**Self-driving concrete floor grinder with its own dust extractor**

**Who needs it**
- Floor contractors and hire firms who grind halls and car parks. Today a worker walks behind a heavy grinder all shift, in dust.
- They order from our catalogue and do their own repairs, so wearing parts must be ordinary trade items.

**The work**
- Grinds a strip at least 700 mm wide in one pass.
- Tools follow floors that rise or fall 15 mm from the level under the wheels.
- Drives itself at up to 0.5 m/s and climbs 10° ramps with a full dust container.
- Travels with everything on the grinding head at least 40 mm clear of a flat floor.
- Holds at least 80 L, or 120 kg, of dust. One person takes the full container out without lifting it.
- Filters to dust class M.

**Getting about the site**
- Passes an opening 1,100 mm wide.
- At most 2,750 mm long and 1,900 mm high.
- At most 1,400 kg with the container empty.

**Site and safety**
- Supply: 380 V, 50 Hz, three-phase, through a five-pin 63 A IEC 60309 connector; 25 kW in all.
- 5 to 40 °C, in concrete dust.
- An emergency stop within reach on each side.
- Stops when it touches something ahead or astern.

**Making and cost**
- 150 a year.
- Factory cost aim: €30,000. Tooling for the whole machine: at most €8,000.
- We are a sheet-metal, welding and machining shop. Our laser takes sheet up to 2,500 mm long.

---

**Decisions**

**1. Loads from ramp and head.** I budget 1,250 kg empty and 1,370 kg with a full bin. A 10° ramp pulls back 1,370 × 9.81 × sin 10° = 2.3 kN, and rolling at 2% adds 0.3 kN. On two wheels of 150 mm radius that is 195 N m each. The head with its motor is budgeted at 340 kg, or 3.3 kN to lift.

**2. Head ahead of the wheels.** Between the wheels, a skirt rim of 820 mm, two 100 mm tyres and the safety edges make 1,050 mm before any running clearance. That leaves 25 mm a side in the opening. With the head in front the machine is 930 mm wide and has 85 mm a side. The bumper round the head leaves an unground border at walls, about 165 mm ahead and 75 mm at the side.

**3. Four discs on a turning carrier.** One 780 mm disc at the same rim speed would twist the robot with about 15,000 W / 28 rad/s = 540 N m, and its centre would hardly cut. Four 290 mm discs on a radius of 245 mm sweep the same width at about 50 N m each.
- A 15 kW, 1,460 rpm motor drives a 28-tooth pinion, two 80-tooth gears and four 62-tooth gears.
- A second motor could turn the carrier. Instead, 20-tooth pinions roll round a fixed ring of 88 teeth. The carrier runs at 126 rpm against the discs, which turn at 716 rpm on it.
- The motor's 98 N m gives 2.8 kN at the pinion, split over two meshes. Tooth bending is 1,400 / (25 × 2.5 × 0.35) = 64 MPa. The gears are hardened 42CrMo4.

**4. An oil-tight case without a costly tool.** Cutting the 736 mm case from plate would start with 137 kg of aluminium, most of it becoming chips. A die-casting tool would break the tooling limit. Sand-cast A356 needs only a pattern and a core, and asks for 1.5° draft, fillets and 4 mm of stock on machined faces. One bearing-housing design, with two 6208 bearings, serves six gear shafts and both wheels.

**5. Lifting and following the floor.** An actuator straight above the head has no room: the motor ends at 965 mm and the hood there is at about 1,205 mm, while the actuator is 600 mm between pins. I use two 20 mm plate arms, a cross tube and one sloping rod on the centre line.
- Rod force is 3.34 kN × 440 / 160 = 9.2 kN. With the yoke's own weight and the shorter lever at the lowest position it is about 10 kN, against 12 kN moving and 24 kN held.
- Disc springs of 500 N/mm relieve part of the head's weight during grinding.
- A rod eye slotted by 20 mm lets the head float 30 mm down and 20 mm up.
- A stop pin in an oversize hole limits tilt to 5° each way.

**6. Two driven wheels, two casters.** A steered wheel needs another drive for the steering. Speed difference steers instead. Each 1.5 kW servo gives 4.8 × 90 × 0.85 = 367 N m through its bevel reducer, against 195 needed. At 0.5 m/s it turns at 2,865 rpm. Its 5 N m brake holds 450 N m at the wheel.

**7. Dust that nobody lifts.** A 120 kg load rules out a carried bag. The steel bin has its own casters. A fork lowers it 65 mm to the floor, and it rolls out to the left. Raised, its rim stops on a steel band that sets the gasket's squeeze. Two hoses lead to a baffle, which turns grit down into the bin. Three class M cartridges above are cleaned by air pulses from a 5 L receiver.

**8. A frame that works with every door open.** A folded-sheet body would lose its strength to the doors and hatches. A welded S235 frame carries the load: 50 × 50 × 4 sills, 100 × 50 × 5 cross members and a 15 mm deck thick enough to tap. Skins are 2 mm DC01, cut and folded, since moulded panels would need tools. The floating skirt is 796 mm across because its strip, π × 794 = 2,494 mm, must fit the laser.

**9. Power, stopping and cables.** Rated outputs add up to 15 + 2.2 + 3 + 0.55 + 0.5 = 21.3 kW, which leaves 3.7 kW for losses and the grinding motor's separate fan. Mains, drive and control equipment have separate cabinets. Most cables enter through the floors, and the doors' leads loop over the hinges; motor cables and suction hoses cross to the head with slack. A stop cuts the lifts at once and brakes wheels and tools. After 1 s it removes torque and applies the wheel brakes.

**How it is made**
- Frame and bumper: sawn tube and cut plate, drilled in jigs, welded, powder coated.
- Lift arms and lugs: profile cut, then bored in line after welding, so distortion does not misalign the pins.
- Skins, doors, cabinets: laser and brake.
- Shroud, skirt, bin and filter shells: cut, rolled, seam welded.
- Housings, hubs, axles: turned. Gears: hobbed, hardened, ground.
- Bought: motors, reducers, actuators, blower, compressor, filters, casters, sensors, electrical units.

**Order of assembly and service**
1. Weld and coat the frame; fit axles, reducers, wheels and casters.
2. Build the head on the bench and pin the yoke to it; then pin the yoke to frame and actuator.
3. Fit servos, bumper, bin lift, wired cabinets, blower and filter housing.
4. Fit skins, hatches, hood and roofs; roll in the bin.
5. In service, diamond shoes pull off magnets by hand, filters unscrew downward through the empty bay, and four pins free the head from the arms. Before anyone reaches under the head, a 20 mm steel pin from the locker goes through each fully raised arm and its lugs. Should the lift fail, each pin takes 3.34 kN × 435 / 83 / 2 = 8.8 kN, or 14 MPa in double shear.

**Check against the brief**
- Width of cut: met, about 780 mm.
- Following the floor: met, 20 mm up and 30 mm down.
- Speed: met by calculation, 2,865 rpm of the servo's rated 3,000.
- 10° ramp: torque met. Tyre grip is to be tested. Where a ramp starts sharply, it is 166 mm high under the raised brush's front edge. A lift of 13° would hold that edge at 161 mm, 5 mm too low, and the diamond shoes would be as much too low. The lift therefore goes to 14°, which raises the edge 893 × sin 1° = 16 mm, to 177 mm; the raised motor keeps 70 mm from the hood. Over a sharp crest the floor comes 594 × 666 / 1,260 × tan 10° = 55 mm up toward the bin's casters, which hang 65 mm clear. Whether the 10 mm or so left at either place outlasts the travel of the rear casters' springs has to be checked.
- Travel clearance: met, 49 mm at the brush's rear edge. The head still tilts 9° when fully raised.
- Dust: volume met, 100 L. Lifting a full bin and squeezing the gasket takes an estimated 2.3 kN, with cut-off at 2.7 kN; to be tested. The bin rolls out without lifting. A fork that ended its travel just as the casters touch would need a level floor, so it goes 15 mm lower, which uses up its actuator's stroke: 100 − 65 − 20 in reserve. Its horns, which stop the bin as it rolls in, are 29 mm high; at 14 mm they would pass under the bin's pins.
- Class M: the cartridges are rated for it; airflow and leakage of the whole machine to be tested.
- Size: met, 2,460 × 930 × 1,694 mm. Opening: met.
- Mass: not shown yet. The 1,250 kg is a budget against 1,400; the parts have to be added up and the machine weighed.
- Supply: connector met; 25 kW not shown. Whether all losses and the fan fit into the 3.7 kW left has to be worked out from the makers' efficiencies, then measured.
- 5 to 40 °C and dust: to be tested.
- Emergency stops: met, one each side, 1.28 m up on the left and 1.44 m on the right.
- Touch ahead: missed for objects lower than 349 mm. They pass under the safety edge and meet the skirt, so sonars and cameras must see them first. Missed too for anything that hangs higher than 362 mm, which meets steel above the edge. For the rest the robot slows to 0.1 m/s and should stop in 7 mm, within the edge's 9 mm of give; to be tested. Whatever can strike first, from just above the floor to the roof, must be pressure-sensitive; how its foot clears a ramp has to be worked out. The model below has no such cover, ahead or astern, and must not be released without it.
- Touch astern: missed for objects lower than 256 mm, which pass under the rear edge, for anything that hangs higher than 272 mm, and at the inlet box, which stands 118 mm beyond it. Reversing is therefore held to 0.1 m/s and 40 N m a wheel, with the sounder on. The tail needs the same, inlet box included, and low down it must reach past the caster wheels, which trail up to 73 mm beyond the edge. The 40 N m limit must then go: backing down a 10° ramp takes 2.3 kN × 0.15 m / 2 = 173 N m a wheel to brake, and backing up one takes the full 195 N m.
- Trade items: met for bearings, shaft seals, filters, shoes, the lift's bronze bushes and the bin's gasket. A 24 mm bush would hold the left arm between its lugs, but we would have to make it; so all four are catalogue bushes 20 mm long, and 2 mm washers hold the arm. The gasket is bought foam strip, 10 × 12 mm, cut to length.
- Cost and tooling: not costed, so both stay open. Before release they must be priced at 150 a year against €30,000 and €8,000. The sand casting, folded skins and shared bearing housing serve both.
- Laser limit: met, with only 6 mm to spare on the skirt's 2,494 mm strip.
- Frame: the first cross member's wall sees an estimated 125 MPa where the axle plates join it. S235 yields at 235 MPa, but the weld's fatigue life has to be worked out; to be tested.

design.py (build123d, millimetres) builds the pieces and their assembly, and ends with product, the parts list, where each made piece names the folder of its shop programs. Part 1 of 5:

FILE: design.py
"""Self-driving concrete floor grinder with a four-disc planetary head and its own dust extractor.

x runs rearward from the drive axle, the bin bay opens toward -y, z is up from the floor.
"""
import math
from functools import cache

from build123d import *


# Body
HALF, REAR_X, HEM_Z, FRONT_ROOF_Z, ROOF_Z = 450, 1262, 265, 1445, 1600
T = 2  # skins and cabinets; the inner bend radius is one thickness
FOLD, INSIDE = 2 * T, HALF - T
NUT_HOLE, NUT_LENGTH = {4: 6, 5: 7, 6: 9, 8: 11}, {4: 10, 5: 12, 6: 14, 8: 17}  # flush rivet nuts, by thread
BROW_X, HOOD_SLOPE, HOOD_LENGTH, HOOD_LIP, NOSE_HALF = -163, 35.5, 670, 28, 416
HOOD_SCREWS = [(s, y) for s in (45, 335, 625) for y in (-432, 432)]
CHEEK_X, CHEEK_Z, ARCH_R = -82, 425, 165
CHEEK_LIP, CHEEK_SCREW_IN, CHEEK_SCREWS_Z = 60, 45, range(670, 1260, 195)  # the left cheek is screwed to the drive cabinet's front wall
BAY_X0, BAY_X1, BAY_TOP, BAY_SEAM_Z = 512, 1006, 943, 1451
BAY_X = (BAY_X0 + BAY_X1) / 2
BAY_PANEL_Z, BAY_PANEL_SCREWS, BAY_SCREW_X, BAY_STRIP_X = 1196, (-217, 0, 217), 234, 242
BAY_STRIP, BAY_TABS, BAY_TAB = (40, 500), (-110, 110), 40  # the tabs are screwed to the posts
SKIN_STUDS = [(1215, 1000), (1215, 1540)]  # from the left rear skin into the mains cabinet
FLAP_Z, FLAP_SWING, FLAP_HINGE_X, FLAP_HINGE_SCREWS = 1525, 175, 150, [(-18, -16.5), (18, -16.5)]
FLAP_AXIS, KNUCKLE, CATCH_SEAT = (BAY_SEAM_Z + 0.5, T + 0.5), (6, 26), 12
GUIDE_Z, GUIDE_HEIGHT, GUIDE_SCREWS, GUIDE_LIP_SCREW = 758, 150, [(-210, 0)], 12
GUIDE_LIPS = [(BAY_X0 - GUIDE_LIP_SCREW, GUIDE_Z), (BAY_X1 + GUIDE_LIP_SCREW, GUIDE_Z)]
SEAM_X, PROW_X, PROW_HALF, SOUNDER_Z = 467, 118, 100, 1535
# The right skins have lips like the left cheek's: cabinet, its front (1) or rear (-1) wall, and height of each screw
LIP_SCREWS = [("Locker", s, z) for s in (1, -1) for z in CHEEK_SCREWS_Z[:2]] + [("Control", 1, z) for z in CHEEK_SCREWS_Z[2:]]
NOTCH_X, NOTCH_Y, NOTCH_Z = 1077, 190, 924
GUARD_Z0, GUARD_Z1, GUARD_SCREWS_Z, GUARD_INSET = 976, 1374, (1010, 1340), 36
GUARD_Z, GUARD_EDGE, GUARD_ROWS = (GUARD_Z0 + GUARD_Z1) / 2, 20, (-150, 0, 150)
FRONT_ROOF_SCREWS = [(x, y) for x in (-60, 400) for y in (-415, 415)]
CORNER_SCREWS_X, CORNER_SCREWS_Z = 1249, {-1: (415, 668), 1: (402, 810)}
CAMERA_X, CAMERA_Z, CAMERA_PITCH = -553, 1066, 55
SKIN_SONARS = {-1: (1054, 370), 1: (830, 372)}
LIDAR_X, LIDAR_FOOT_PCD, LIDAR_POST_PCD, LIDAR_PCD, LIDAR_POST, LIDAR_PLATE = 430, 140, 100, 44, 80, 6
PUCKS, IMU_X, IMU_PITCH = [(370, -275), (370, 275)], 70, 110
ROOF_LUGS = [(630, 60), (910, 60)]
ROOF_EDGE_SCREWS = {"Mains": [(1100, -425), (1225, -425), (1225, -210), (1225, -60)], "Control": [(580, 415), (930, 415), (1040, 415)]}
PROW_SCREWS, PROW_LIP = (145, 410), 30  # along each wing
WHIPS, SWITCH, INLET, INLET_SCREWS = [(50, 1498), (110, 1199)], (218, 627), (-367, 630), (100, 144)
INLET_BOX, INLET_WALL, INLET_LENGTH = 120, 3, 137
INLET_X, INLET_HOLE, INLET_FLANGE = 82, 70, 80  # panel inlet IEC 60309, 63 A
SWITCH_SCREWS, SWITCH_PLATE, SWITCH_HANDLE = (40, 72), 4, 14
ISOLATOR, ISOLATOR_GLANDS, GLAND_LENGTH, INLET_GLAND = (100, 190, 90), {"line": (55, 36), "earth": (0, 20), "load": (-55, 36)}, 26, 32  # height and size of each gland
EXHAUST, EXHAUST_D, EXHAUST_Z0, EXHAUST_Z1 = (1190, 284), 114.3, 750, 1652
STAY_SCREWS, STAY_SCREW_Z = [(-12, -56), (12, -56)], 14

# Outer faces: x to the right as seen from outside, y up, z = 0 on the inside of the skin
LEFT = Plane((0, -INSIDE, 0), (1, 0, 0), (0, -1, 0)).location
RIGHT = Plane((0, INSIDE, 0), (-1, 0, 0), (0, 1, 0)).location
REAR = Plane((REAR_X - T, 0, 0), (0, 1, 0), (1, 0, 0)).location

CABINETS = {
    "Drive": (LEFT, (145, 1040.5), 610, 805, 290),
    "Control": (RIGHT, (-772, 1261.5), 610, 673, 290),
    "Mains": (REAR, (-213, 1174), 466, 848, 212),
    "Locker": (RIGHT, (-612.5, 625), 291, 596, 240),
}
DOOR_GAP, DOOR_DEPTH, PIVOT_IN, PIVOT_BACK, LATCH_IN, DOOR_SWING = 3, 24, 15, 10, 68, 115
HINGE_PLATE, HINGE_HOLE = (30, 16, 2.5), 6.2
# Fittings, from the middle of each door
VENTS = {"Drive": [(-200, 240), (200, 240)], "Control": [(-200, 175), (200, 175), (-200, -230)], "Mains": [(-125, 246), (-125, -325)], "Locker": []}
FANS = {"Drive": [(-200, -302), (200, -302)], "Control": [(200, -230)], "Mains": [(125, -325)]}
LIGHTS = {"Drive": (0, 352), "Control": (0, 287), "Mains": (0, 368)}
RECESSES = {"Drive": (0, 241, 164, 84), "Control": (0, 180, 164, 84), "Mains": (64, 250, 230, 146)}
LATCH_V = {"Drive": 3, "Control": 6, "Mains": 0, "Locker": 58}
SIDE_BUTTONS, REAR_BUTTONS = [(-38, 0), (38, 0)], [(-47, 36), (47, 36), (-47, -32), (47, -32)]
VENT_CUT, LIGHT_CUT, LATCH_CUT, PULL_CUT, ENTRY_CUT = (92, 92), (118, 11), (29, 121), (92, 42), (220, 70)
PULL_SCREWS, RECESS_DEPTH, BUTTON_HOLE = (106, 60), 30, 22.5  # IEC 60947-5-1 buttons of 22
ENTRIES = {"Drive": (130, 90), "Control": (-130, 70), "Mains": (60, 75)}  # cable entry in each floor
ROOF_LEAD, FRONT_ROOF_LEAD, LEAD_HOLE, STANDOFF, BACKPLATE = (200, 260), (370, 0), 60, 20, 2.5
BOARD, BOARD_T, BOARD_AT, BOARD_HOLES = (120, 80), 1.6, (-130, -170), (110, 70)
PLUGS = {"24 V": (-40, 1), "computer": (-24, 1), "inputs": (6, 1), "outputs": (34, 1), "bus": (-37, -1), "head lift": (-1, -1), "bin lift": (28, -1)}  # along its top or bottom edge

# Hatches: width, height, heights of the pulls, pitch of the screws along top and bottom, and along the sides; then face and centre of each copy
HATCHES = {"Low": (450, 210, (0,), 374, 0), "Tall": (574, 745, (-257, 245), 360, 400), "Corner": (180, 280, (0,), 0, 205), "Blower": (432, 322, (0,), 306, 0), "Rear": (262, 282, (0,), 240, 0)}
HATCH_AT = {"Low": [(LEFT, 203, 485), (RIGHT, -203, 485)], "Tall": [(RIGHT, -133, 1022)], "Corner": [(LEFT, 1137, 557)], "Blower": [(RIGHT, -1008, 715)], "Rear": [(REAR, -116, 565)]}
HATCH_GAP, HATCH_LAP, HATCH_EDGE = 2, 10, 10
TALL_FRAME_DEPTH = 30  # its folded edges stiffen the right front skin

# Chassis
SILL, SILL_WALL, SILL_Z, SILL_X0 = 50, 4, 287, 160
SILL_Y, SILL_BOLT_Z = INSIDE - SILL / 2, 295
FRONT_BOLTS, LEFT_REAR_BOLTS, RIGHT_REAR_BOLTS, REAR_BOLTS = (185, 437), (1052, 1235), (516, 719, 804, 958, 1045, 1230), (-380, -130, 130, 380)
CROSS_W, CROSS_WALL, CROSS_X, REAR_CROSS_X, STRAP_Y = 100, 5, (210, 460, 1058), 1235, -20
DECK_X0, DECK, DECK_Z, PLATE = -80, 15, 327, 12
SADDLE_KNEE, SADDLE_TOE, SADDLE_R = (150, 205, 80), 12, 8  # each axle cheek's tail is a saddle under the first cross member: x, z and radius of its knee, depth of its toe, radius in its notch
POST, POST_WALL, POST_Y, POST_X, BAY_POST_X, BAY_POST_Y, MAINS_POST_Y = 40, 3, 138, (100, 400), (490, 1028), -400, -20
LOW_RAIL_Z, HIGH_RAIL_Z = FRONT_ROOF_Z - T - POST / 2, ROOF_Z - T - POST / 2
TIE, TIE_Y, BAY_BACK = POST_Y - BAY_POST_Y - POST, (POST_Y + BAY_POST_Y) / 2, POST_Y - POST / 2
ROOF_SCREWS_Y, BRACE_X, BRACE_SLOPE = (-340, -130, 80), -55, 60
MOUNT_Z = {"Drive": (700, 1340), "Control": (990, 1520), "Mains": (990, 1340)}
MOUNT_U = {"Drive": POST_X, "Control": tuple(-x for x in BAY_POST_X), "Mains": (BAY_POST_Y, MAINS_POST_Y)}
WALL_SCREWS_Z, WALL_SCREWS_Y = (370, 572, 893), (-300, 50)
BLOWER_FEET = [(x, y) for x in (830, 990) for y in (185, 415)]
COMPRESSOR_AT, COMPRESSOR_FEET, FOOT = (280, 300), (300, 200), 11
AIR_PORT, AIR_PORT_Z, AIR_HOSE = (-80, -68), 170, 26  # the receiver's outlet, and a hose of bore 19
PULSE_VALVE, VALVE_PORT, VALVE_PORT_ENDS, AIR_THREAD, AIR_PITCH = (56, 60), (0, 24), (-16, -28), 26.44, 1.814  # its inlet, ISO 228 G3/4, faces down
LASHING_HOLE = 32  # for a shackle or a strap's hook, one at each wheel

# Bumper
BUMPER_X0, BUMPER_X1, BUMPER_CUT, BUMPER_W, BUMPER_H, BUMPER_Z = -1040, -88, 150, 30, 60, 392
CORNER_SONAR, BUMPER_RAIL, BUMPER_RAIL_Y, BUMPER_BOLTS = 78, (-280, 60), 431, (-55, 35)
# The safety edges switch and give 9 or more before a screw head or the switch's handle meets anything. Within 1 m of an obstacle the lidar
# and sonars hold the robot to 0.1 m/s, from which it stops in 7. No sensor looks low astern, and the inlet box stands beyond the rear edge:
# so the servo drives hold all reversing and tail swing to 0.1 m/s and 40 N m a wheel, 290 N over what rolling takes, with the sounder on.
EDGE_OUT, EDGE_BACK, EDGE_RAIL, EDGE_SCREW_Z, EDGE_SCREWS_X, EDGE_SCREWS_Y = 15, 25, 2, 278, (1078, 1195), (-330, -110, 110, 330)

# Wheels and casters
WHEEL_D, WHEEL_W, WHEEL_WEB, HUB_D, HUB_CAP, HUB_PCD, AXLE_SEAT_Y = 300, 100, 10, 115, 8, 90, 329
SERVO_Y, SERVO_Z, SERVO_PCD, WHEEL_RATIO = 232, 230, 145, 90
CASTER_X, CASTER_Y, CASTER_Z, CASTER_TRAIL, CASTER_D, CASTER_HOLES = 1192, 392, 250, 68, 200, (105, 80)

# The bearing housing that wheels, spindles and inner shafts share; z = 0 on its flange's seat
SHAFT, SEAL_D, SPIGOT, HOUSING_FLANGE, HOUSING_PCD, WASHER = 40, 50, 110, 12, 134, 5
BEARING, SEAT_PRESS, SEAT_SLIP, BEARING_FLOAT = (40, 80, 18), 0.02, 0.02, 1  # ISO 15, 6208, in an H7 seat
CIRCLIP, CIRCLIP_GROOVE = 2.5, (83.5, 2.65)  # DIN 472, for a bore of 80
SEAL_Z, LABYRINTH = -60, (79, -63)  # a grease-packed gap of 0.5 x 7 lies before each lip seal
HOUSING_TOP, HOUSING_END, LOWER_BEARING, UPPER_BEARING = 20, -70, -45, 2
FLANGE_Z0, FLANGE_Z1, PILOT, GEAR_TOP, SPINDLE_END, AXLE_END = -85, -73, 60, 50, 68, 170
KEY_W, KEY_H, KEY_DEPTH, KEYWAY = 12, 8, 5, 3.3  # DIN 6885 A
GEAR_KEY, SPINDLE_KEY, AXLE_KEY = (35, 28), (43, 40), (95, 70)  # middle, length

# Head
HEAD_X, HEAD_TOP, TOP_PLATE, SHROUD_D, SHROUD_T, SHROUD_Z0 = -500, 300, 10, 770, 3, 110
SKIRT_D, SKIRT_Z0, SKIRT_Z1, SKIRT_SCREW_Z, RIM = 796, 16, 200, 160, 12
SKIRT_ANGLES, SKIRT_SLOT, SKIRT_SLOT_W, SKIRT_PLAY = range(30, 360, 60), 18, 11, 3  # the play takes up how far the two rolled shells are out of round
SKIRT_SLEEVE, SLEEVE_FLANGE = (SKIRT_D - SHROUD_D) / 2 + SKIRT_PLAY, 1.5
MOTOR_Z, MOTOR_TOP, MOTOR_D, COWL_Z = 320, 965, 305, 688
FAN_GLAND = (-195, -44, 128)  # on the cowl
MOTOR_FLANGE, MOTOR_SPIGOT, MOTOR_PCD, MOTOR_SHAFT, MOTOR_STUB, MOTOR_TAP = 350, 250, 300, 42, 110, 36  # IEC 160 B5, its shaft tapped M16 to DIN 332
MODULE, BACKLASH, Z_PINION, Z_INNER, Z_SPINDLE, Z_SECOND, Z_RING = 2.5, 0.2, 28, 80, 62, 20, 88
INNER_R, MESH = MODULE * (Z_PINION + Z_INNER) / 2, MODULE * (Z_INNER + Z_SPINDLE) / 2
INNER_ANGLES, SPINDLE_ANGLES = (0, 180), (45, 135, 225, 315)
SPINDLE_R = INNER_R / math.sqrt(2) + math.sqrt(MESH**2 - INNER_R**2 / 2)
CASE_D, CASE_Z, CASE_H, CASE_FLOOR, CASE_FLANGE = 736, 138, 88, 15, 14
CASE_BORE, CASE_WALL, CASE_DRAFT, CASE_FILLET, CASE_STOCK = 662, 9, 1.5, 4, 4  # as cast
LID, LID_Z, LID_D, LID_PCD, LID_SCREWS, LID_SEAT = 12, CASE_Z + CASE_H, 724, 706, 12, 16  # the seat is faced for the screws' heads
REGISTER, REGISTER_LEAD, REGISTER_PLAY = 6, 2, 0.15  # the case centres its lid
CASE_RING, CASE_GROOVE = (676, 4), (5.5, 3.1)  # O-ring, squeezed 22% in a groove filled to 74%
FILLER, DRAIN, OIL_PLUG, FILLER_HOLE = (0, 240), (0, 300), 20, 40  # plugs M20 x 1.5
HUB_BEARING, HUB_BEARINGS_Z = (120, 180, 28), (222, 265)  # ISO 15, 6024
HUB_GAP = HUB_BEARINGS_Z[1] - HUB_BEARINGS_Z[0] - HUB_BEARING[2]
HUB_TOP, HUB_SPIGOT, FELT, FELT_FREE = HUB_BEARINGS_Z[1] + HUB_BEARING[2], 216, 4, 5
CARRIER_HUB, CARRIER_HUB_PCD, HUB_NECK, HUB_BORE, RING_Z, RING_PCD, PINION_Z = 210, 236, 135, 84, 194, 102, 161
DISC_D, DISC_Z, DISC, COUPLER, COUPLER_PCD = 290, 18, 10, 25, 100
SHOE_HOLES, SHOE_PIN, SHOE_MAGNET, MAGNET, DISC_BORE = [(100, 0), (126, -22), (126, 22)], (8, 16), [(120, 0)], 20, 40  # three pins drive a shoe and a magnet holds it up
PORT_X, PORT_Y, PORT_LENGTH, HOSE = -190, 85, 70, 50

# Lift
PIVOT, FLOAT, FLOAT_STOP, FLOAT_RANGE, LIFT_RANGE = (-60, 410), (HEAD_X, 375), 60, 5, (-4, 14)  # from 30 under the wheels' floor to 107 over it
ARM_Y, ARM, ARM_R, PIN, BUSH, FORK_GAP, KEEPER = 335, 20, 45, 20, 26, 25, 3
ARM_WASHER, PROP, PROP_HOLE = (28, 2), (83, 155), 22  # for service, a pin of 20 through each fully raised arm and its lugs props the yoke
BEAM, BEAM_WALL, BEAM_AT, HORN, ROD_SLOPE, ROD_SPAN = 60, 6, (-240, 388), (-227, 462), 49, 600
ANCHOR = (HORN[0] + ROD_SPAN * math.cos(math.radians(ROD_SLOPE)), HORN[1] + ROD_SPAN * math.sin(math.radians(ROD_SLOPE)))
FORK, EYE = FORK_GAP + 2 * PLATE, FORK_GAP - 1
# The head pulls 10 kN on the rod, half of what flattens the spring pack. Of the 68 that the rod draws in, the pack takes 18 and the full lift 41.
STROKE, LOST_MOTION = (-68, 12), 20  # with the rod run out, the head floats in its slotted eye on its own weight, 30 down and 20 up

# Bin and extractor
BIN_Y, BIN_D, BIN_T, BIN_Z0, BIN_Z1, BIN_RIM, BIN_DROP = -204, 420, 1.5, 185, 920, 3, 65
BIN_PIN_Z, BAIL_D, BAIL_EYE, BAIL_HALF, BAIL_LENGTH, BAIL_R = 690, 18, 13.5, 222.5, 508, 70
BAIL_FLAT, BAIL_TIP, BAIL_VENT = 145, 18, 3  # its ends are pressed flat, to pass between bin and fork
BAIL_LEAN = math.degrees(math.asin((BIN_D + BAIL_D + 0.1) / 2 / BAIL_LENGTH))
BIN_PIN, BIN_PIN_HEAD, STIFFENER = 13, 18, (36, 240, 6)  # ISO 7379
GRIP_D, GRIP_R, GRIP_Z, GRIP_ANGLE, GRIP_LEG, GRIP_HALF = 10, 15, 796, 20, 42, 80
TROLLEY, TROLLEY_T, TROLLEY_Y, TROLLEY_CASTERS = (430, 514, 50), 3, -162, (354, 430)
GASKET, GASKET_FREE, PLENUM_GASKET, PLENUM_GASKET_FREE, BIN_MOUTH, FINGER = 8, 12, 2, 2.5, 408, 5  # gaskets squeezed and free
RIM_D, GASKET_STOP, BIN_SPARE = 440, 3, 20  # the actuator has this much stroke left when the rim meets its stop and the force cuts it off
FORK_DROP, BIN_HORN = BIN_DROP + 15, 29  # on a level floor the lowered fork lies 15 under the bin's pins, and its horns still stop them
SHEET_Z, TUBE_SHEET, FILTER_PCD, FILTER_D, FILTER_LENGTH, FILTER_MOUTH = FRONT_ROOF_Z - T, 5, 200, 145, 400, 60
FILTER_NECK, FILTER_PITCH, FILTER_COLLAR = 72, 5, (90, 20)  # round thread Rd 72 x 5
BAFFLE_ANGLE, BAFFLE_OUT, BAFFLE_Z0, BAFFLE_Z1, BAFFLE_T = 150, 128, 945, 1150, 3
INLETS, OUTLET, STUB = [(160, 1010), (145, 1100)], (930, 58), 43
PLENUM, PLENUM_T, PLENUM_Y, PLENUM_LIP = (424, 440, 90), 4, -131, 29
FILTER_X, BLOW_D, NOZZLE = FILTER_PCD / 2 * math.cos(math.radians(30)), 16, 6
PLENUM_PORTS, PLENUM_PORT_Z = [(-150, -1), (-FILTER_X, 1), (150, -1)], -40  # x and side of pressure switch, pulse valve, relief valve
PLENUM_SCREWS = [(x, y) for x in (-231, 231) for y in (-190, 0, 190)]
BLOWER_Y, BLOWER_Z, BLOWER_INLET_X, BLOWER_OUTLET_Y, HOSE_Z = 300, 480, 1130, 308, 860
LIFT_PLATE, RAIL_X, RAIL_Z, RAIL_SCREWS, BLOCK_Z, BLOCK_HOLES, BLOCK_H = 6, 190, 600, (-90, -30, 30, 90), 630, (35, 50), 40
LIFT_FACE, BIN_FORK, BIN_FORK_X, BIN_FORK_Z = BAY_BACK - LIFT_PLATE, 8, 221, BIN_PIN_Z - BIN_PIN / 2
JACK_Z, JACK_OUT, JACK_HOLES, JACK_LEAD, JACK_LEAD_D = 835, 24, (64, 180), (70, 800), 24

# Units on the backplates: cabinet, centre, width, height, depth, grams, what is bought
UNITS = {
    "EMC filter": ("Drive", (60, -170), 90, 200, 120, 3200, "three-phase EMC filter 50 A"),
    "Left servo drive": ("Drive", (60, 220), 90, 220, 180, 2400, "servo drive 380 V 1.5 kW 14 A peak with DC link terminals, safe torque off, safely limited speed and torque, and brake output"),
    "Right servo drive": ("Drive", (180, 220), 90, 220, 180, 2400, "servo drive 380 V 1.5 kW, 14 A peak, with DC link terminals, safe torque off, safely limited speed and torque, and brake output"),
    "Navigation computer": ("Control", (60, 110), 260, 180, 80, 3400, "fanless industrial computer 24 V 60 W with eight digital inputs and two relay outputs"),
    "Router": ("Control", (-170, 110), 110, 140, 45, 500, "industrial wireless router 24 V 6 W"),
    "Power supply": ("Mains", (0, 260), 230, 125, 65, 1900, "power supply 380 V to 24 V 20 A"),
}
# The inverter's heat sink stands out through its cabinet's back wall, and the braking resistor lies on the deck
INVERTER_AT, INVERTER, HEAT_SINK = (-172, 130), (220, 400, 150), (186, 360, 70)
RESISTOR_AT, RESISTOR = (400, -330), (110, 170, 90)
# Units on rails of 35 (IEC 60715): rail, place along it, width, depth, grams, what is bought
DIN_RAILS, DIN_LENGTH, DIN_HEIGHT = [("Mains", 0, -270), ("Mains", 0, -40), ("Control", 110, -170), ("Drive", 140, 15)], 260, 86
DIN_UNITS = {
    "Main breaker": (0, -60, 108, 75, 900, "residual-current breaker with overload trip, 4 pole 63 A, type B"),
    "Branch breaker": (0, 60, 126, 75, 900, "circuit breaker block 50 A, 10 A, 6 A"),
    "Safety contactor": (1, -65, 110, 115, 2000, "twin safety contactor 50 A, coils 24 V"),
    "Blower starter": (1, 25, 55, 100, 600, "motor starter 2.2 kW with overload relay, coil 24 V"),
    "Phase monitor": (1, 66, 23, 95, 150, "phase sequence and failure relay 380 V with two contacts"),
    "Earth terminal block": (1, 99, 40, 50, 130, "earth terminal block 16 mm2, 4 way"),
    "Safety relay": (2, -84, 68, 110, 450, "two-channel safety relay 24 V with two edge inputs, instant and delayed outputs"),
    "Lift contactor": (2, -26, 45, 90, 360, "twin safety contactor 24 V DC 16 A with mirror contacts, coils 24 V"),
    "Terminal block": (2, 58, 120, 50, 400, "fused terminal block 24 V, 20 way"),
    "Servo breaker": (3, -20, 108, 75, 750, "circuit breaker block for the DC link, twice 2 pole 10 A"),
    "Fan breaker": (3, -98, 45, 75, 280, "motor-protective circuit breaker, 3 pole, 0.4 to 0.63 A"),
    "Drive terminal block": (3, 80, 60, 50, 200, "double-deck terminal block 24 V, 20 way"),
}


# Shared features

def polar(r, angle):
    return r * math.cos(math.radians(angle)), r * math.sin(math.radians(angle))


def circle_of(pcd, count, start=0):
    return [polar(pcd / 2, start + k * 360 / count) for k in range(count)]


def corners(w, h, x=0, y=0):
    return [(x + a * w / 2, y + b * h / 2) for a, b in ((-1, -1), (1, -1), (1, 1), (-1, 1))]


def figure(points):
    """A polygon; a third number rounds that corner."""
    with BuildSketch() as sketch:
        Polygon(*[p[:2] for p in points], align=None)
        for x, y, r in (p for p in points if len(p) == 3):
            fillet(sketch.vertices().sort_by_distance((x, y, 0))[0], r)
    return sketch.sketch


def slab(points, t, z=0, mode=Mode.ADD, plane=Plane.XY):
    extrude(plane.offset(z) * figure(points), amount=t, dir=plane.z_dir, mode=mode)


def pads(places, w, h, z0, z1, r=0, mode=Mode.ADD, plane=Plane.XY):
    """Rectangles with corner radius r, from z0 to z1."""
    if places:
        with BuildSketch(plane.offset(z0)) as sketch, Locations(*places):
            RectangleRounded(w, h, r) if r else Rectangle(w, h)
        extrude(sketch.sketch, amount=z1 - z0, dir=plane.z_dir, mode=mode)


def rounds(places, d, z0, z1, mode=Mode.ADD, plane=Plane.XY):
    if places:
        with BuildSketch(plane.offset(z0)) as sketch, Locations(*places):
            Circle(d / 2)
        extrude(sketch.sketch, amount=z1 - z0, dir=plane.z_dir, mode=mode)


def holes(places, d, z1=T, z0=0, plane=Plane.XY):
    rounds(places, d, z0, z1, Mode.SUBTRACT, plane)


def windows(places, w, h, z1=T, z0=0, r=0, plane=Plane.XY):
    pads(places, w, h, z0, z1, r, Mode.SUBTRACT, plane)


def hexagon(af, z0, z1, mode=Mode.ADD):
    slab(circle_of(af / math.cos(math.pi / 6), 6), z1 - z0, z0, mode)


def flange(a, b, *legs, t=T, ear=0):
    """Folds the edge a to b of a sheet that lies to its left. Each leg is (angle, flat length), upward if positive; ears close a box's corners."""
    a, b = Vector(*a), Vector(*b)
    along = (b - a).normalized()
    low, up, out = a, Vector(0, 0, 1), along.cross(Vector(0, 0, 1))
    parts = []
    for k, (angle, length) in enumerate(legs):
        centre = low + up * (2 * t if angle > 0 else -t)
        edge = Face(Wire.make_polygon([low, low + (b - a), low + (b - a) + up * t, low + up * t]))
        parts.append(Solid.revolve(edge, abs(angle), Axis(centre, -along if angle > 0 else along)))
        turn = Axis((0, 0, 0), -along)
        low, up, out = centre + (low - centre).rotate(turn, angle), up.rotate(turn, angle), out.rotate(turn, angle)
        p, q = low - along * ear * (k == 0), low + (b - a) + along * ear * (k == 0)
        parts.append(Solid.extrude(Face(Wire.make_polygon([p, q, q + up * t, p + up * t])), out * length))
        low += out * length
    add(parts)


def tray(w, h, depth, way=1, t=T, lips=(0, 0, 0, 0)):
    """An open box of these outside sizes, its floor from z = 0 to t, its walls up or down."""
    floor = corners(w - 4 * t, h - 4 * t)
    slab(floor, t)
    for k, lip in enumerate(lips):
        legs = [(90 * way, depth - 4 * t), (-90 * way, lip - t)] if lip else [(90 * way, depth - 2 * t)]
        flange(floor[k], floor[(k + 1) % 4], *legs, t=t, ear=t - 0.3)


def stepped(z0, steps, inside=False, edge=0.5):
    """The line (r, z) of steps (diameter, up to z) from z0 on, with a lead-in chamfer on each outer corner."""
    way, line = (-1 if inside else 1), []
    for k, (d, z1) in enumerate(steps):
        proud = [not 0 <= n < len(steps) or way * (d - steps[n][0]) > 2 * edge for n in (k - 1, k + 1)]
        line += [(d / 2 - way * edge, z0), (d / 2, z0 + edge)] if proud[0] else [(d / 2, z0)]
        line += [(d / 2, z1 - edge), (d / 2 - way * edge, z1)] if proud[1] else [(d / 2, z1)]
        z0 = z1
    return line


def spun(points, mode=Mode.ADD):
    revolve(Plane.XZ * figure(points), Axis.Z, mode=mode)


def turned(z0, outside, bore=()):
    spun(stepped(z0, outside) + (stepped(z0, bore, True)[::-1] if bore else [(0, outside[-1][1]), (0, z0)]))


def teeth(count, z0, z1):
    """Cuts the gaps of involute teeth, 20 degrees; a tooth stands on +x."""
    pitch = MODULE * count / 2
    base, root, tip = pitch * math.cos(math.radians(20)), pitch - 1.25 * MODULE, pitch + MODULE + 0.3
    involute = lambda r: math.tan(math.acos(base / r)) - math.acos(base / r)
    half = lambda r: math.degrees((math.pi * MODULE / 2 - BACKLASH) / 2 / pitch + involute(pitch) - involute(max(r, base)))
    start = max(base, root)
    radii = [start + (tip - start) * f for f in (0, 0.1, 0.3, 0.6, 1)]
    with BuildSketch() as gap:
        with BuildLine():
            flanks = [[polar(r, half(r)) for r in [root, *radii]], [polar(r, 360 / count - half(r)) for r in [root, *radii]]]
            for flank in flanks:
                Spline(*flank[1:])
                if base > root:
                    Line(*flank[:2])
            Line(flanks[0][0], flanks[1][0])
            Polyline(flanks[0][-1], polar(tip + 1, 180 / count), flanks[1][-1])
        make_face()
    extrude([(Pos(0, 0, z0) * Rot(0, 0, k * 360 / count) * gap.sketch).face() for k in range(count)], amount=z1 - z0, dir=(0, 0, 1), mode=Mode.SUBTRACT)


def keyway(bore, z0, z1):
    windows([((bore / 2 + KEYWAY) / 2, 0)], bore / 2 + KEYWAY, KEY_W, z1, z0)


def key_shape(middle, length, mode):
    with BuildSketch(Plane.YZ.offset(SHAFT / 2 - KEY_DEPTH)) as sketch, Locations((0, middle)):
        SlotOverall(length, KEY_W, rotation=90)
    extrude(sketch.sketch, amount=KEY_H, dir=(1, 0, 0), mode=mode)


def box_tube(w, h, wall, x0, x1, mitres=(0, 0)):
    """Hollow section along x, w across y; a mitre moves that end along x by its tangent times y."""
    pads(ORIGIN, w, h, x0 - w, x1 + w, 2 * wall, plane=Plane.YZ)
    windows(ORIGIN, w - 2 * wall, h - 2 * wall, x1 + w, x0 - w, wall, Plane.YZ)
    m0, m1 = (w * math.tan(math.radians(m)) for m in mitres)
    slab([(x0 - m0, -w), (x1 - m1, -w), (x1 + m1, w), (x0 + m0, w)], 2 * h, -h, Mode.INTERSECT)


def ring(outside, inside, z0, z1):
    rounds(ORIGIN, outside, z0, z1)
    holes(ORIGIN, inside, z1, z0)


def bent(points, r, d, wall=0):
    """Rod, tube or hose along a line with bends of radius r."""
    with BuildLine() as path:
        FilletPolyline(*points, radius=r)
    with BuildSketch(Plane(points[0], z_dir=Vector(*points[1]) - Vector(*points[0]))) as section:
        Circle(d / 2)
        if wall:
            Circle(d / 2 - wall, mode=Mode.SUBTRACT)
    sweep(section.sketch, path.wire())


def clip_neck(cut, depth, wall=1.5):
    """The neck of a fitting that clips into a cut-out in the skin, with a barb on two sides."""
    w, h = cut[0] - 0.4, cut[1] - 0.4
    pads(ORIGIN, w, h, -depth, T)
    for s in (-1, 1):
        slab([(s * h / 2, -0.1), (s * (h / 2 + 0.7), -0.1), (s * h / 2, -4)], w / 3, -w / 6, plane=Plane.YZ)
    windows(ORIGIN, w - 2 * wall, h - 2 * wall, T, -depth)


ORIGIN = [(0, 0)]
ACROSS = Plane.XZ  # sketches in x and z; its depth runs toward -y


# Chassis: one weldment of tube and plate

def sill(x0, x1, bolts, side):
    outer = (SILL, 0) if side < 0 else (0, -SILL)
    with BuildPart() as part:
        box_tube(SILL, SILL, SILL_WALL, 0, x1 - x0)
        holes([(x - x0, SILL_BOLT_Z - SILL_Z) for x in bolts], NUT_HOLE[8], *outer, ACROSS)
        holes([(x - x0, EDGE_SCREW_Z - SILL_Z) for x in EDGE_SCREWS_X if x < x1], NUT_HOLE[4], *outer, ACROSS)
    return part.part


def make_left_front_sill():
    return sill(SILL_X0, BAY_X0 - T, FRONT_BOLTS, -1)


def make_left_rear_sill():
    return sill(BAY_X1 + T, REAR_X - T, LEFT_REAR_BOLTS, -1)


def make_right_sill():
    return sill(SILL_X0, REAR_X - T, FRONT_BOLTS + RIGHT_REAR_BOLTS, 1)


def make_cross_member():
    with BuildPart() as part:
        box_tube(CROSS_W, SILL, CROSS_WALL, SILL - INSIDE, INSIDE - SILL)
        holes([(y, 0) for y in WALL_SCREWS_Y], NUT_HOLE[6], CROSS_W, -CROSS_W, ACROSS)
    return part.part


def make_rear_cross_member():
    with BuildPart() as part:
        box_tube(SILL, SILL, SILL_WALL, SILL - INSIDE, INSIDE - SILL)
        holes([(y, SILL_BOLT_Z - SILL_Z) for y in REAR_BOLTS], NUT_HOLE[8], SILL, 0, ACROSS)
        holes([(y, EDGE_SCREW_Z - SILL_Z) for y in EDGE_SCREWS_Y], NUT_HOLE[4], SILL, 0, ACROSS)
        holes([(STRAP_Y, 0)], NUT_HOLE[8], 0, -SILL)
    return part.part


def make_spine():
    with BuildPart() as part:
        box_tube(SILL, SILL, SILL_WALL, -TIE / 2, TIE / 2)
        holes(ORIGIN, 4.5, 0, -SILL)  # vent
    return part.part


def locker_feet():
    _, (u, _), w, _, depth = CABINETS["Locker"]
    return corners(w - 130, depth - 140, -u, INSIDE - depth / 2)


def make_deck():
    x0, x1, servo0, servo1 = DECK_X0, REAR_X - T, SERVO_Y - 69, SERVO_Y + 71
    with BuildPart() as part:
        slab([(x0, -INSIDE), (BAY_X0 - T, -INSIDE), (BAY_X0 - T, BAY_BACK), (BAY_X1 + T, BAY_BACK), (BAY_X1 + T, -INSIDE), (x1, -INSIDE, 6), (x1, INSIDE, 6), (x0, INSIDE),
              (x0, servo1), (72, servo1, 6), (72, servo0, 6), (x0, servo0), (x0, -servo0), (72, -servo0, 6), (72, -servo1, 6), (x0, -servo1)], DECK)
        holes([(x, s * BUMPER_RAIL_Y) for x in BUMPER_BOLTS for s in (-1, 1)], 10, DECK)
        holes(BLOWER_FEET + corners(*COMPRESSOR_FEET, *COMPRESSOR_AT), 8, DECK)
        holes(locker_feet(), 5.5, DECK)
        holes(unit_screws(RESISTOR_AT, *RESISTOR), 5, DECK)
    return part.part


def make_axle_cheek():
    top = DECK_Z - DECK - WHEEL_D / 2
    knee_x, knee_z, knee_r = SADDLE_KNEE
    seat, toe = top - SILL, SILL_X0 + CROSS_W - 2 * CROSS_WALL
    saddle = [(knee_x, knee_z - WHEEL_D / 2, knee_r), (toe, seat - SADDLE_TOE), (toe, seat), (SILL_X0, seat, SADDLE_R), (SILL_X0, top)]  # fillet welded all round to the tube's side and underside
    with BuildPart() as part:
        slab([(DECK_X0, top), (DECK_X0 - 5, -85, 40), (85, -85, 40), *saddle], PLATE)
        holes(ORIGIN, SPIGOT + 0.4, PLATE)
        holes(circle_of(HOUSING_PCD, 4, 45), 11, PLATE)
        holes([(105, 85)], LASHING_HOLE, PLATE)
    return part.part


def make_caster_pad():
    with BuildPart() as part:
        pads([(0, 38)], 135, 186, 0, PLATE, 8)
        holes([(-24, 90)], LASHING_HOLE, PLATE)
        holes(corners(*CASTER_HOLES), 10, PLATE)
    return part.part


def make_pivot_lug():
    drop = DECK_Z - PIVOT[1]
    with BuildPart() as part:
        slab([(-14, drop), (90, drop), (24, 30, 25), (-88, 66, 20), (-108, 18, 20)], PLATE)
        holes([polar(*PROP)], PROP_HOLE, PLATE)
        holes(ORIGIN, PIN, PLATE)
    return part.part


def make_lift_tower():
    drop = DECK_Z - ANCHOR[1]
    with BuildPart() as part:
        slab([(-20, drop), (290, drop), (290, drop + 40), (110, 32, 40), (-70, 32, 28), (70, -90, 30)], PLATE)
        holes(ORIGIN, PIN, PLATE)
    return part.part


def post(rail_z, kind):
    """A cabinet's screws bear on the near wall; their heads pass the far one."""
    places = [(z - DECK_Z, 0) for z in sorted({*MOUNT_Z[kind], *MOUNT_Z["Mains"]})]
    box_tube(POST, POST, POST_WALL, 0, rail_z - POST / 2 - DECK_Z)
    holes(places, 6.6, POST, 0, ACROSS)
    holes(places, 12, 0, -POST, ACROSS)


def make_low_post():
    with BuildPart() as part:
        post(LOW_RAIL_Z, "Drive")
    return part.part


def make_high_post():
    with BuildPart() as part:
        post(HIGH_RAIL_Z, "Control")
        holes([(z - DECK_Z, 0) for z in (*WALL_SCREWS_Z, *[BAY_PANEL_Z + v for v in BAY_TABS])], NUT_HOLE[6], POST, -POST, ACROSS)
    return part.part


BRACE = (POST_X[0] - POST / 2 - BRACE_X) / math.cos(math.radians(BRACE_SLOPE))
BRACE_MITRES = (BRACE_SLOPE - 90, BRACE_SLOPE)


def make_brace():
    with BuildPart() as part:
        box_tube(POST, POST, POST_WALL, 0, BRACE, BRACE_MITRES)
        holes([(BRACE / 2, 0)], 4.5, POST, 0, ACROSS)  # vent
    return part.part


def make_roof_rail():
    with BuildPart() as part:
        box_tube(POST, POST, POST_WALL, 0, BAY_POST_X[0] - POST / 2 - BROW_X - 8)
    return part.part


def make_tie():
    with BuildPart() as part:
        box_tube(POST, POST, POST_WALL, -TIE / 2, TIE / 2)
        holes(ORIGIN, NUT_HOLE[5], POST, 0, ACROSS)  # vent; in one tie it takes the filter hatch's catch
    return part.part


def make_roof_bow():
    with BuildPart() as part:
        box_tube(POST, POST, POST_WALL, -TIE / 2 - POST, TIE / 2 + POST)
        holes([(y - TIE_Y, 0) for y in ROOF_SCREWS_Y], NUT_HOLE[5], POST)
    return part.part


def make_ledge():
    with BuildPart() as part:
        pads(ORIGIN, 36, PLENUM[1], 0, PLATE)
        holes([(0, y) for _, y in PLENUM_SCREWS[:3]], 6, PLATE)
    return part.part


# Bumper

MITRE = 22.5
BUMPER_SHORT = BUMPER_W / 2 * math.tan(math.radians(MITRE))  # a mitre's middle lies this far behind its point
BUMPER_FRONT = HALF - BUMPER_CUT - BUMPER_SHORT
BUMPER_CORNER = BUMPER_CUT / math.sqrt(2) - BUMPER_SHORT
BUMPER_SIDE = BUMPER_X1 - BUMPER_X0 - BUMPER_CUT - BUMPER_SHORT


def bumper_bar(x0, x1, mitres, sonar=None):
    with BuildPart() as part:
        box_tube(BUMPER_W, BUMPER_H, T, x0, x1, mitres)
        if sonar is not None:
            holes([(sonar, 0)], 22, BUMPER_W, 0, ACROSS)
            holes([(sonar + u, 0) for u in (-18, 18)], NUT_HOLE[4], BUMPER_W, 0, ACROSS)
    return part.part


def make_bumper_front():
    return bumper_bar(-BUMPER_FRONT, BUMPER_FRONT, (MITRE, -MITRE), 0)


def make_bumper_corner():
    return bumper_bar(-BUMPER_CORNER, BUMPER_CORNER, (MITRE, -MITRE), CORNER_SONAR)


def make_bumper_side():
    return bumper_bar(-BUMPER_SIDE, 0, (MITRE, 0))


def make_bumper_plug():
    with BuildPart() as part:
        pads(ORIGIN, BUMPER_W - 2 * T, BUMPER_H - 2 * T, -14, 0, T, plane=Plane.YZ)
        pads(ORIGIN, BUMPER_W, BUMPER_H - 1, 0, 5, FOLD, plane=Plane.YZ)
        holes(ORIGIN, 10, 5, -14, Plane.YZ)  # for the sonars' cable
    return part.part


def make_bumper_rail():
    height = BUMPER_Z - BUMPER_H / 2 - DECK_Z
    with BuildPart() as part:
        pads(ORIGIN, BUMPER_W, height, *BUMPER_RAIL, plane=Plane.YZ)
        holes([(x, 0) for x in BUMPER_BOLTS], 11, height, -height)
    return part.part


def make_front_safety_edge():
    def line(out):
        short = out * math.tan(math.radians(MITRE))
        half = [(BUMPER_RAIL[0] - 4, HALF + out), (BUMPER_X0 + BUMPER_CUT - short, HALF + out), (BUMPER_X0 - out, HALF - BUMPER_CUT + short)]
        return half + [(x, -y) for x, y in half[::-1]]
    with BuildPart() as part:
        slab(line(EDGE_OUT) + line(-20)[::-1], 13, -13)
    return part.part


# Bearing housings, shafts and gears: z0, outside steps, bore steps

JOURNAL, SLIP_BORE = SHAFT + 0.01, SHAFT + 0.04  # ground to k5, and what slides onto it
# Only the inner rings are tight, which takes 8 to 18 um of the 15 to 33 of C3. Shoulder and circlip locate the lower bearing; the upper one floats.
SEAT = BEARING[1] + SEAT_SLIP
HOUSING = (HOUSING_END, [(104, -HOUSING_FLANGE), (160, 0), (SPIGOT - 0.1, HOUSING_TOP)], [(SEAT, LOWER_BEARING + BEARING[2]), (72, UPPER_BEARING - BEARING_FLOAT), (SEAT, HOUSING_TOP)])
SPACER = (LOWER_BEARING + BEARING[2], [(48, UPPER_BEARING)], [(SHAFT + 0.3, UPPER_BEARING)])
AXLE = (FLANGE_Z0 - 8, [(PILOT - 0.1, FLANGE_Z0), (HUB_D, FLANGE_Z1), LABYRINTH, (SEAL_D, LOWER_BEARING), (JOURNAL, AXLE_END - 0.5)])
SPINDLE = (FLANGE_Z0 - 8, [(PILOT - 0.1, FLANGE_Z0), (128, FLANGE_Z1), LABYRINTH, (SEAL_D, LOWER_BEARING), (JOURNAL, SPINDLE_END - 0.5)])
INNER_SHAFT = (LOWER_BEARING + 0.5, [(JOURNAL, GEAR_TOP), (MODULE * (Z_SECOND + 2), GEAR_TOP + 32)])
SPINDLE_GEAR = (HOUSING_TOP, [(50, HOUSING_TOP + 5), (MODULE * (Z_SPINDLE + 2), GEAR_TOP), (64, SPINDLE_END)], [(SLIP_BORE, SPINDLE_END)])
INNER_GEAR = (HOUSING_TOP, [(50, HOUSING_TOP + 5), (MODULE * (Z_INNER + 2), GEAR_TOP)], [(SLIP_BORE, GEAR_TOP)])
PINION_LENGTH = MOTOR_Z - PINION_Z
PINION_SEAT = PINION_LENGTH - MOTOR_STUB - 0.5  # a screw and washer on this step draw the pinion against the shaft's shoulder
PINION = (0, [(MODULE * (Z_PINION + 2), 29), (62, PINION_LENGTH)], [(50, PINION_SEAT), (MOTOR_SHAFT + 0.03, PINION_LENGTH)])
RING_TOP = HUB_BEARINGS_Z[0] - RING_Z + 4
RING_GEAR = (0, [(MODULE * (Z_RING + 2), 25), (134, HUB_BEARINGS_Z[0] - RING_Z), (HUB_BORE - 0.05, RING_TOP)], [(122, 10), (77, RING_TOP)])
MOTOR_HUB = (HUB_BEARINGS_Z[0] - MOTOR_Z, [(HUB_BEARING[0] + SEAT_PRESS / 2, HUB_TOP - MOTOR_Z), (HUB_NECK, HUB_TOP + FELT - MOTOR_Z), (HUB_SPIGOT, HEAD_TOP - MOTOR_Z), (MOTOR_FLANGE - 2, 0)],
             [(HUB_BORE, -6), (MOTOR_SPIGOT, 0)])
HUB_SLEEVE = (HUB_BEARINGS_Z[0] - LID_Z, [(CARRIER_HUB - 0.1, LID), (258, LID + 12), (CARRIER_HUB, HUB_TOP - LID_Z)],
              [(HUB_BEARING[1] - SEAT_PRESS, HUB_BEARINGS_Z[0] + HUB_BEARING[2] - LID_Z), (170, HUB_BEARINGS_Z[1] - LID_Z), (HUB_BEARING[1] - SEAT_PRESS, HUB_TOP - LID_Z)])
HUB_SPACER = (0, [(HUB_NECK - 1, HUB_GAP)], [(HUB_BEARING[0] + 0.3, HUB_GAP)])
LIFT_PIN = (-FORK / 2 - 0.3, [(PIN - 0.05, FORK / 2), (29, FORK / 2 + 6)])
ARM_BUSH = (0, [(BUSH + 0.04, ARM)], [(PIN + 0.05, ARM)])  # as bought; pressing closes the bore a little
# Between its washers the left arm locates the yoke; the right one has 2.5 each way for the weldments' scatter
END_TAP, PIN_TAP, RING_TAP = 26, 18, 22  # thread depths


def make_bearing_housing():
    with BuildPart() as part:
        turned(*HOUSING)
        holes(ORIGIN, CIRCLIP_GROOVE[0], LOWER_BEARING, LOWER_BEARING - CIRCLIP_GROOVE[1])
        holes(circle_of(HOUSING_PCD, 4, 45), 11, 0, -HOUSING_FLANGE)
    return part.part


def make_bearing_spacer():
    with BuildPart() as part:
        turned(*SPACER)
    return part.part


def make_end_washer():
    with BuildPart() as part:
        ring(SEAL_D, 11, 0, WASHER)
    return part.part


def make_stub_axle():
    with BuildPart() as part:
        turned(*AXLE)
        holes(circle_of(HUB_PCD, 6), 10, FLANGE_Z1, FLANGE_Z0)
        holes(ORIGIN, 10, AXLE_END, AXLE_END - END_TAP)
        key_shape(*AXLE_KEY, Mode.SUBTRACT)
    return part.part


def make_hub_cap():
    with BuildPart() as part:
        rounds(ORIGIN, HUB_D, 0, HUB_CAP)
        holes(circle_of(HUB_PCD, 6), 11, HUB_CAP)
    return part.part


def make_spindle():
    with BuildPart() as part:
        turned(*SPINDLE)
        holes(circle_of(COUPLER_PCD, 3), 10, FLANGE_Z1, FLANGE_Z0)
        holes(ORIGIN, 10, SPINDLE_END, SPINDLE_END - END_TAP)
        key_shape(*SPINDLE_KEY, Mode.SUBTRACT)
    return part.part


def make_inner_shaft():
    with BuildPart() as part:
        turned(*INNER_SHAFT)
        teeth(Z_SECOND, GEAR_TOP, INNER_SHAFT[1][1][1])
        holes(ORIGIN, 10, LOWER_BEARING + END_TAP, LOWER_BEARING)
        key_shape(*GEAR_KEY, Mode.SUBTRACT)
    return part.part


def keyed_gear(section, count):
    with BuildPart() as part:
        turned(*section)
        teeth(count, HOUSING_TOP, GEAR_TOP)
        keyway(SHAFT, HOUSING_TOP, SPINDLE_END)
    return part.part


def make_spindle_gear():
    return keyed_gear(SPINDLE_GEAR, Z_SPINDLE)


def make_inner_gear():
    return keyed_gear(INNER_GEAR, Z_INNER)


def make_motor_pinion():
    with BuildPart() as part:
        turned(*PINION)
        teeth(Z_PINION, 0, PINION[1][0][1])
        keyway(MOTOR_SHAFT, PINION_SEAT, PINION_LENGTH)
    return part.part


def make_pinion_washer():
    with BuildPart() as part:
        ring(49, 17, 0, WASHER)
    return part.part


def make_ring_gear():
    with BuildPart() as part:
        turned(*RING_GEAR)
        teeth(Z_RING, 0, RING_GEAR[1][0][1])
        holes(circle_of(RING_PCD, 8), 9, RING_TOP)
    return part.part


def make_motor_hub():
    with BuildPart() as part:
        turned(*MOTOR_HUB)
        holes(circle_of(MOTOR_PCD, 4, 45), 16, 0, HEAD_TOP - MOTOR_Z)
        holes(circle_of(MOTOR_PCD, 6), 10, 0, HEAD_TOP - MOTOR_Z)
        holes(circle_of(RING_PCD, 8, RING_TURN), 8, MOTOR_HUB[0] + RING_TAP, MOTOR_HUB[0])
    return part.part


def make_hub_spacer():
    with BuildPart() as part:  # the ring gear shuts both inner rings and this in against the hub's neck
        turned(*HUB_SPACER)
    return part.part


def make_carrier_hub():
    with BuildPart() as part:
        turned(*HUB_SLEEVE)
        holes(circle_of(CARRIER_HUB_PCD, 8), 9, LID + 12, LID)
    return part.part


INNERS, SPINDLES = [polar(INNER_R, a) for a in INNER_ANGLES], [polar(SPINDLE_R, a) for a in SPINDLE_ANGLES]


def meshed(centre, count, turn, other, other_count):
    """How far the other gear is turned for its teeth to fall into this one's."""
    way = math.degrees(math.atan2(other[1] - centre[1], other[0] - centre[0]))
    return way + 180 + (180 + (way - turn) * count) / other_count


# No timing is needed: each keyway lies under a tooth, the inner gear has four teeth to each of the second's, and ring and pinion are even.
RING_TURN = meshed(INNERS[0], Z_SECOND, 0, (0, 0), Z_RING)
PINION_TURN = meshed(INNERS[0], Z_INNER, 0, (0, 0), Z_PINION)
DRIVEN_BY = (0, 1, 1, 0)
SPINDLE_TURNS = [meshed(INNERS[k], Z_INNER, INNER_ANGLES[k], at, Z_SPINDLE) for k, at in zip(DRIVEN_BY, SPINDLES)]


def case_wall(z, outside=False):
    """The point (r, z) on the gear case's drafted wall."""
    return CASE_BORE / 2 + CASE_WALL * outside + (z - CASE_FLOOR) * math.tan(math.radians(CASE_DRAFT)), z

def case_casting():
    """The gear case as it leaves the sand, with stock under its floor and all round its flange."""
    rim, under, top = CASE_D / 2 + CASE_STOCK, CASE_H - CASE_FLANGE - CASE_STOCK, CASE_H + REGISTER + CASE_STOCK
    lean = case_wall(top)[0] - case_wall(under)[0]
    spun([(0, -CASE_STOCK), (*case_wall(-CASE_STOCK, True), CASE_FILLET - 1), (*case_wall(under, True), CASE_FILLET - 1), (rim, under, CASE_FILLET - 1), (rim + lean, top),
          case_wall(top), (*case_wall(CASE_FLOOR), CASE_FILLET), (0, CASE_FLOOR)])


# The case holds 5 litres of gear oil VG 220. At rest the gears dip 8 into it; running, it stands against the wall, where the spindle gears dip.
def make_gear_case():
    r, top, seat, groove = LID_D / 2, CASE_H + REGISTER, LID_PCD - LID_SEAT, sum(CASE_RING)
    with BuildPart() as part:
        case_casting()
        rounds(ORIGIN, CASE_D, 0, top, Mode.INTERSECT)
        spun(corners(CASE_D - seat, 2 * CASE_STOCK, CASE_D / 2, CASE_H - CASE_FLANGE - CASE_STOCK), Mode.SUBTRACT)
        spun([(0, CASE_H), (r, CASE_H), (r, top - REGISTER_LEAD), (r + REGISTER_LEAD, top), (0, top)], Mode.SUBTRACT)
        spun(corners(CASE_GROOVE[0], 2 * CASE_GROOVE[1], groove / 2, CASE_H), Mode.SUBTRACT)
        holes(INNERS + SPINDLES, SPIGOT, CASE_FLOOR)
        holes([(x + u, y + v) for x, y in INNERS + SPINDLES for u, v in circle_of(HOUSING_PCD, 4, 45)], 10, CASE_FLOOR)
        holes(circle_of(LID_PCD, LID_SCREWS), 9, CASE_H)
        holes([DRAIN], OIL_PLUG, CASE_FLOOR)
    return part.part


def make_carrier_lid():
    with BuildPart() as part:
        ring(LID_D - REGISTER_PLAY, CARRIER_HUB, 0, LID)
        holes(circle_of(LID_PCD, LID_SCREWS) + circle_of(CARRIER_HUB_PCD, 8), 8, LID)
        holes([FILLER], OIL_PLUG, LID)
    return part.part


SHOE_ANGLES, DISC_SCREWS, DISC_SINK = (0, 120, 240), circle_of(COUPLER_PCD, 3, 60), 22.4  # ISO 10642 M10


def at_each_shoe(places):
    return [polar(math.hypot(x, y), math.degrees(math.atan2(y, x)) + angle) for angle in SHOE_ANGLES for x, y in places]


def make_tool_plate():
    with BuildPart() as part:
        ring(DISC_D, DISC_BORE, 0, DISC)
        holes(circle_of(COUPLER_PCD, 3), 22, DISC)
        holes(at_each_shoe(SHOE_HOLES), SHOE_PIN[0], DISC)
        holes(at_each_shoe(SHOE_MAGNET), MAGNET, DISC)
        with Locations(*[Pos(x, y) * Rot(180, 0, 0) for x, y in DISC_SCREWS]):
            CounterSinkHole(5.5, DISC_SINK / 2, DISC, 90)
    return part.part


# Shroud

def make_top_plate():
    with BuildPart() as part:
        ring(SHROUD_D - 2 * SHROUD_T, HUB_SPIGOT + 0.4, 0, TOP_PLATE)
        holes([FILLER], FILLER_HOLE, TOP_PLATE)
        holes(circle_of(MOTOR_PCD, 6), 11, TOP_PLATE)
        holes([(PORT_X - HEAD_X, s * PORT_Y) for s in (-1, 1)], HOSE - 2 * T, TOP_PLATE)
    return part.part


def shell(d, t, height):
    with BuildPart() as part:
        ring(d, d - 2 * t, 0, height)
    return part.part


def radial(angle, z=0):
    """A plane on the axis that faces outward at that angle."""
    return Plane((0, 0, z), (*polar(1, angle + 90), 0), (*polar(1, angle), 0))


def make_shroud():
    with BuildPart() as part:
        add(shell(SHROUD_D, SHROUD_T, HEAD_TOP - SHROUD_Z0))
        for angle in SKIRT_ANGLES:
            holes(ORIGIN, NUT_HOLE[6], SHROUD_D, 0, radial(angle, SKIRT_SCREW_Z - SHROUD_Z0))
    return part.part


def make_skirt():
    with BuildPart() as part:
        add(shell(SKIRT_D, T, SKIRT_Z1 - SKIRT_Z0))
        for angle in SKIRT_ANGLES:  # the skirt rides on its brush, and rises in its slots as the shoes wear
            with BuildSketch(radial(angle, SKIRT_SCREW_Z - SKIRT_Z0 - SKIRT_SLOT / 2)):
                SlotCenterToCenter(SKIRT_SLOT, SKIRT_SLOT_W, rotation=90)
            extrude(amount=SKIRT_D, mode=Mode.SUBTRACT)
    return part.part


def make_skirt_rim():
    return shell(SKIRT_D + 2 * RIM, RIM, RIM)


def make_dust_port():
    with BuildPart() as part:
        rounds(ORIGIN, HOSE, -HOSE, PORT_LENGTH, plane=Plane.YZ)
        holes(ORIGIN, HOSE - 2 * T, PORT_LENGTH, -HOSE, Plane.YZ)
        split(bisect_by=Plane((0, 0, 0), z_dir=(1, 1, 0)))
    return part.part


def make_head_lug():
    drop = HEAD_TOP - FLOAT[1]
    with BuildPart() as part:
        slab([(-50, drop), (FLOAT_STOP + 35, drop), (FLOAT_STOP + 28, 28, 20), (-28, 28, 20)], PLATE)
        holes([(0, 0), (FLOAT_STOP, 0)], PIN, PLATE)
    return part.part


# Yoke

def make_lift_arm():
    nose = (FLOAT[0] - PIVOT[0], FLOAT[1] - PIVOT[1])
    with BuildPart() as part:
        with BuildSketch():
            SlotCenterPoint((nose[0] / 2, nose[1] / 2), nose, 2 * ARM_R)
        extrude(amount=ARM)
        holes([(0, 0), nose], BUSH, ARM)
        holes([(nose[0] + FLOAT_STOP, nose[1])], 30.6, ARM)  # the stop pin's play is the head's float
        holes([polar(PROP[0], PROP[1] + LIFT_RANGE[1])], PROP_HOLE, ARM)  # meets the lugs' holes at full lift
    return part.part


def make_yoke_beam():
    with BuildPart() as part:
        box_tube(BEAM, BEAM, BEAM_WALL, ARM / 2 - ARM_Y, ARM_Y - ARM / 2)
    return part.part


def make_yoke_horn():
    x, top, foot = BEAM_AT[0] - HORN[0], BEAM_AT[1] + BEAM / 2 - HORN[1], BEAM_AT[1] - 18 - HORN[1]
    with BuildPart() as part:
        slab([(x - 68, foot), (x - BEAM / 2, foot), (x - BEAM / 2, top), (x + BEAM / 2, top), (x + BEAM / 2, foot), (x + 85, foot), (3, 86, 34)], PLATE)
        holes(ORIGIN, PIN, PLATE)
    return part.part


def make_lift_pin():
    with BuildPart() as part:
        turned(*LIFT_PIN)
        holes(ORIGIN, 8, LIFT_PIN[0] + PIN_TAP, LIFT_PIN[0])
    return part.part


def make_pin_keeper():
    with BuildPart() as part:
        ring(30, 9, 0, KEEPER)
    return part.part


def make_arm_bush():
    with BuildPart() as part:
        turned(*ARM_BUSH)
    return part.part


def make_arm_washer():
    with BuildPart() as part:
        ring(ARM_WASHER[0], PIN + 0.1, 0, ARM_WASHER[1])
    return part.part


# Skins, in the body's own lines

def under_hood(s, depth):
    """The point (x, z) that lies s down the hood from its brow and so far under its face."""
    (c, n) = polar(1, HOOD_SLOPE)
    return BROW_X - s * c + depth * n, FRONT_ROOF_Z - s * n - depth * c


def hatch_opening(kind, k=0):
    face, u, v = HATCH_AT[kind][k]
    windows([(-u if face is RIGHT else u, v)], HATCHES[kind][0] + 2 * HATCH_GAP, HATCHES[kind][1] + 2 * HATCH_GAP, r=3)


def sonar_holes(x, z):
    holes([(x, z)], 22)
    holes([(x + u, z) for u in (-18, 18)], NUT_HOLE[4])


def louvres(columns, rows, clear=()):
    """Cooling slots, but for those in the boxes (u0, u1, v0, v1)."""
    return [(u, v) for u in columns for v in rows if not any(u0 < u < u1 and v0 < v < v1 for u0, u1, v0, v1 in clear)]


SLOT = (30, 6)


def front_skin(side, rear_edge):
    """The cheek, wheel arch and low hatch that both front skins have."""
    slab([under_hood(0, T + FOLD), under_hood(HOOD_LENGTH - 2, T + FOLD), (CHEEK_X, CHEEK_Z), (CHEEK_X, HEM_Z), *rear_edge], T)
    holes([(0, WHEEL_D / 2)], 2 * ARCH_R)
    hatch_opening("Low", side > 0)
    holes([(x, SILL_BOLT_Z) for x in FRONT_BOLTS], 9)
    holes([(CAMERA_X, CAMERA_Z + s * CAMERA_PITCH / 2) for s in (-1, 1)], 5.5)
    flange(under_hood(6, T + FOLD), under_hood(HOOD_LENGTH - 8, T + FOLD), (90 * side, 26))
    for s, y in HOOD_SCREWS[1::2]:
        holes(ORIGIN, NUT_HOLE[5], 2 * T, 0, Plane((*under_hood(s, T), HALF - y if side > 0 else y - INSIDE), z_dir=(*polar(1, HOOD_SLOPE - 90), 0)))


def make_left_front_skin():
    _, (u, v), w, h, _ = CABINETS["Drive"]
    wall, low, top = u - w / 2, v - h / 2, CHEEK_SCREWS_Z[-1] + 30
    with BuildPart() as part:
        front_skin(-1, [(BAY_X0, HEM_Z), (BAY_X0, ROOF_Z - T), (SEAM_X, ROOF_Z - T), (SEAM_X, FRONT_ROOF_Z - T), (u, FRONT_ROOF_Z - T)])
        windows([(u, v)], w, h)
        windows([(wall, (low + top) / 2)], 2 * FOLD, top - low)
        flange((wall - FOLD, low + T), (wall - FOLD, top - T), (-90, CHEEK_LIP - T))
        holes([(z, -CHEEK_SCREW_IN) for z in CHEEK_SCREWS_Z], 6.6, wall, wall - T, Plane.YZ)
        holes(GUIDE_LIPS[:1], NUT_HOLE[4])
    return part.part
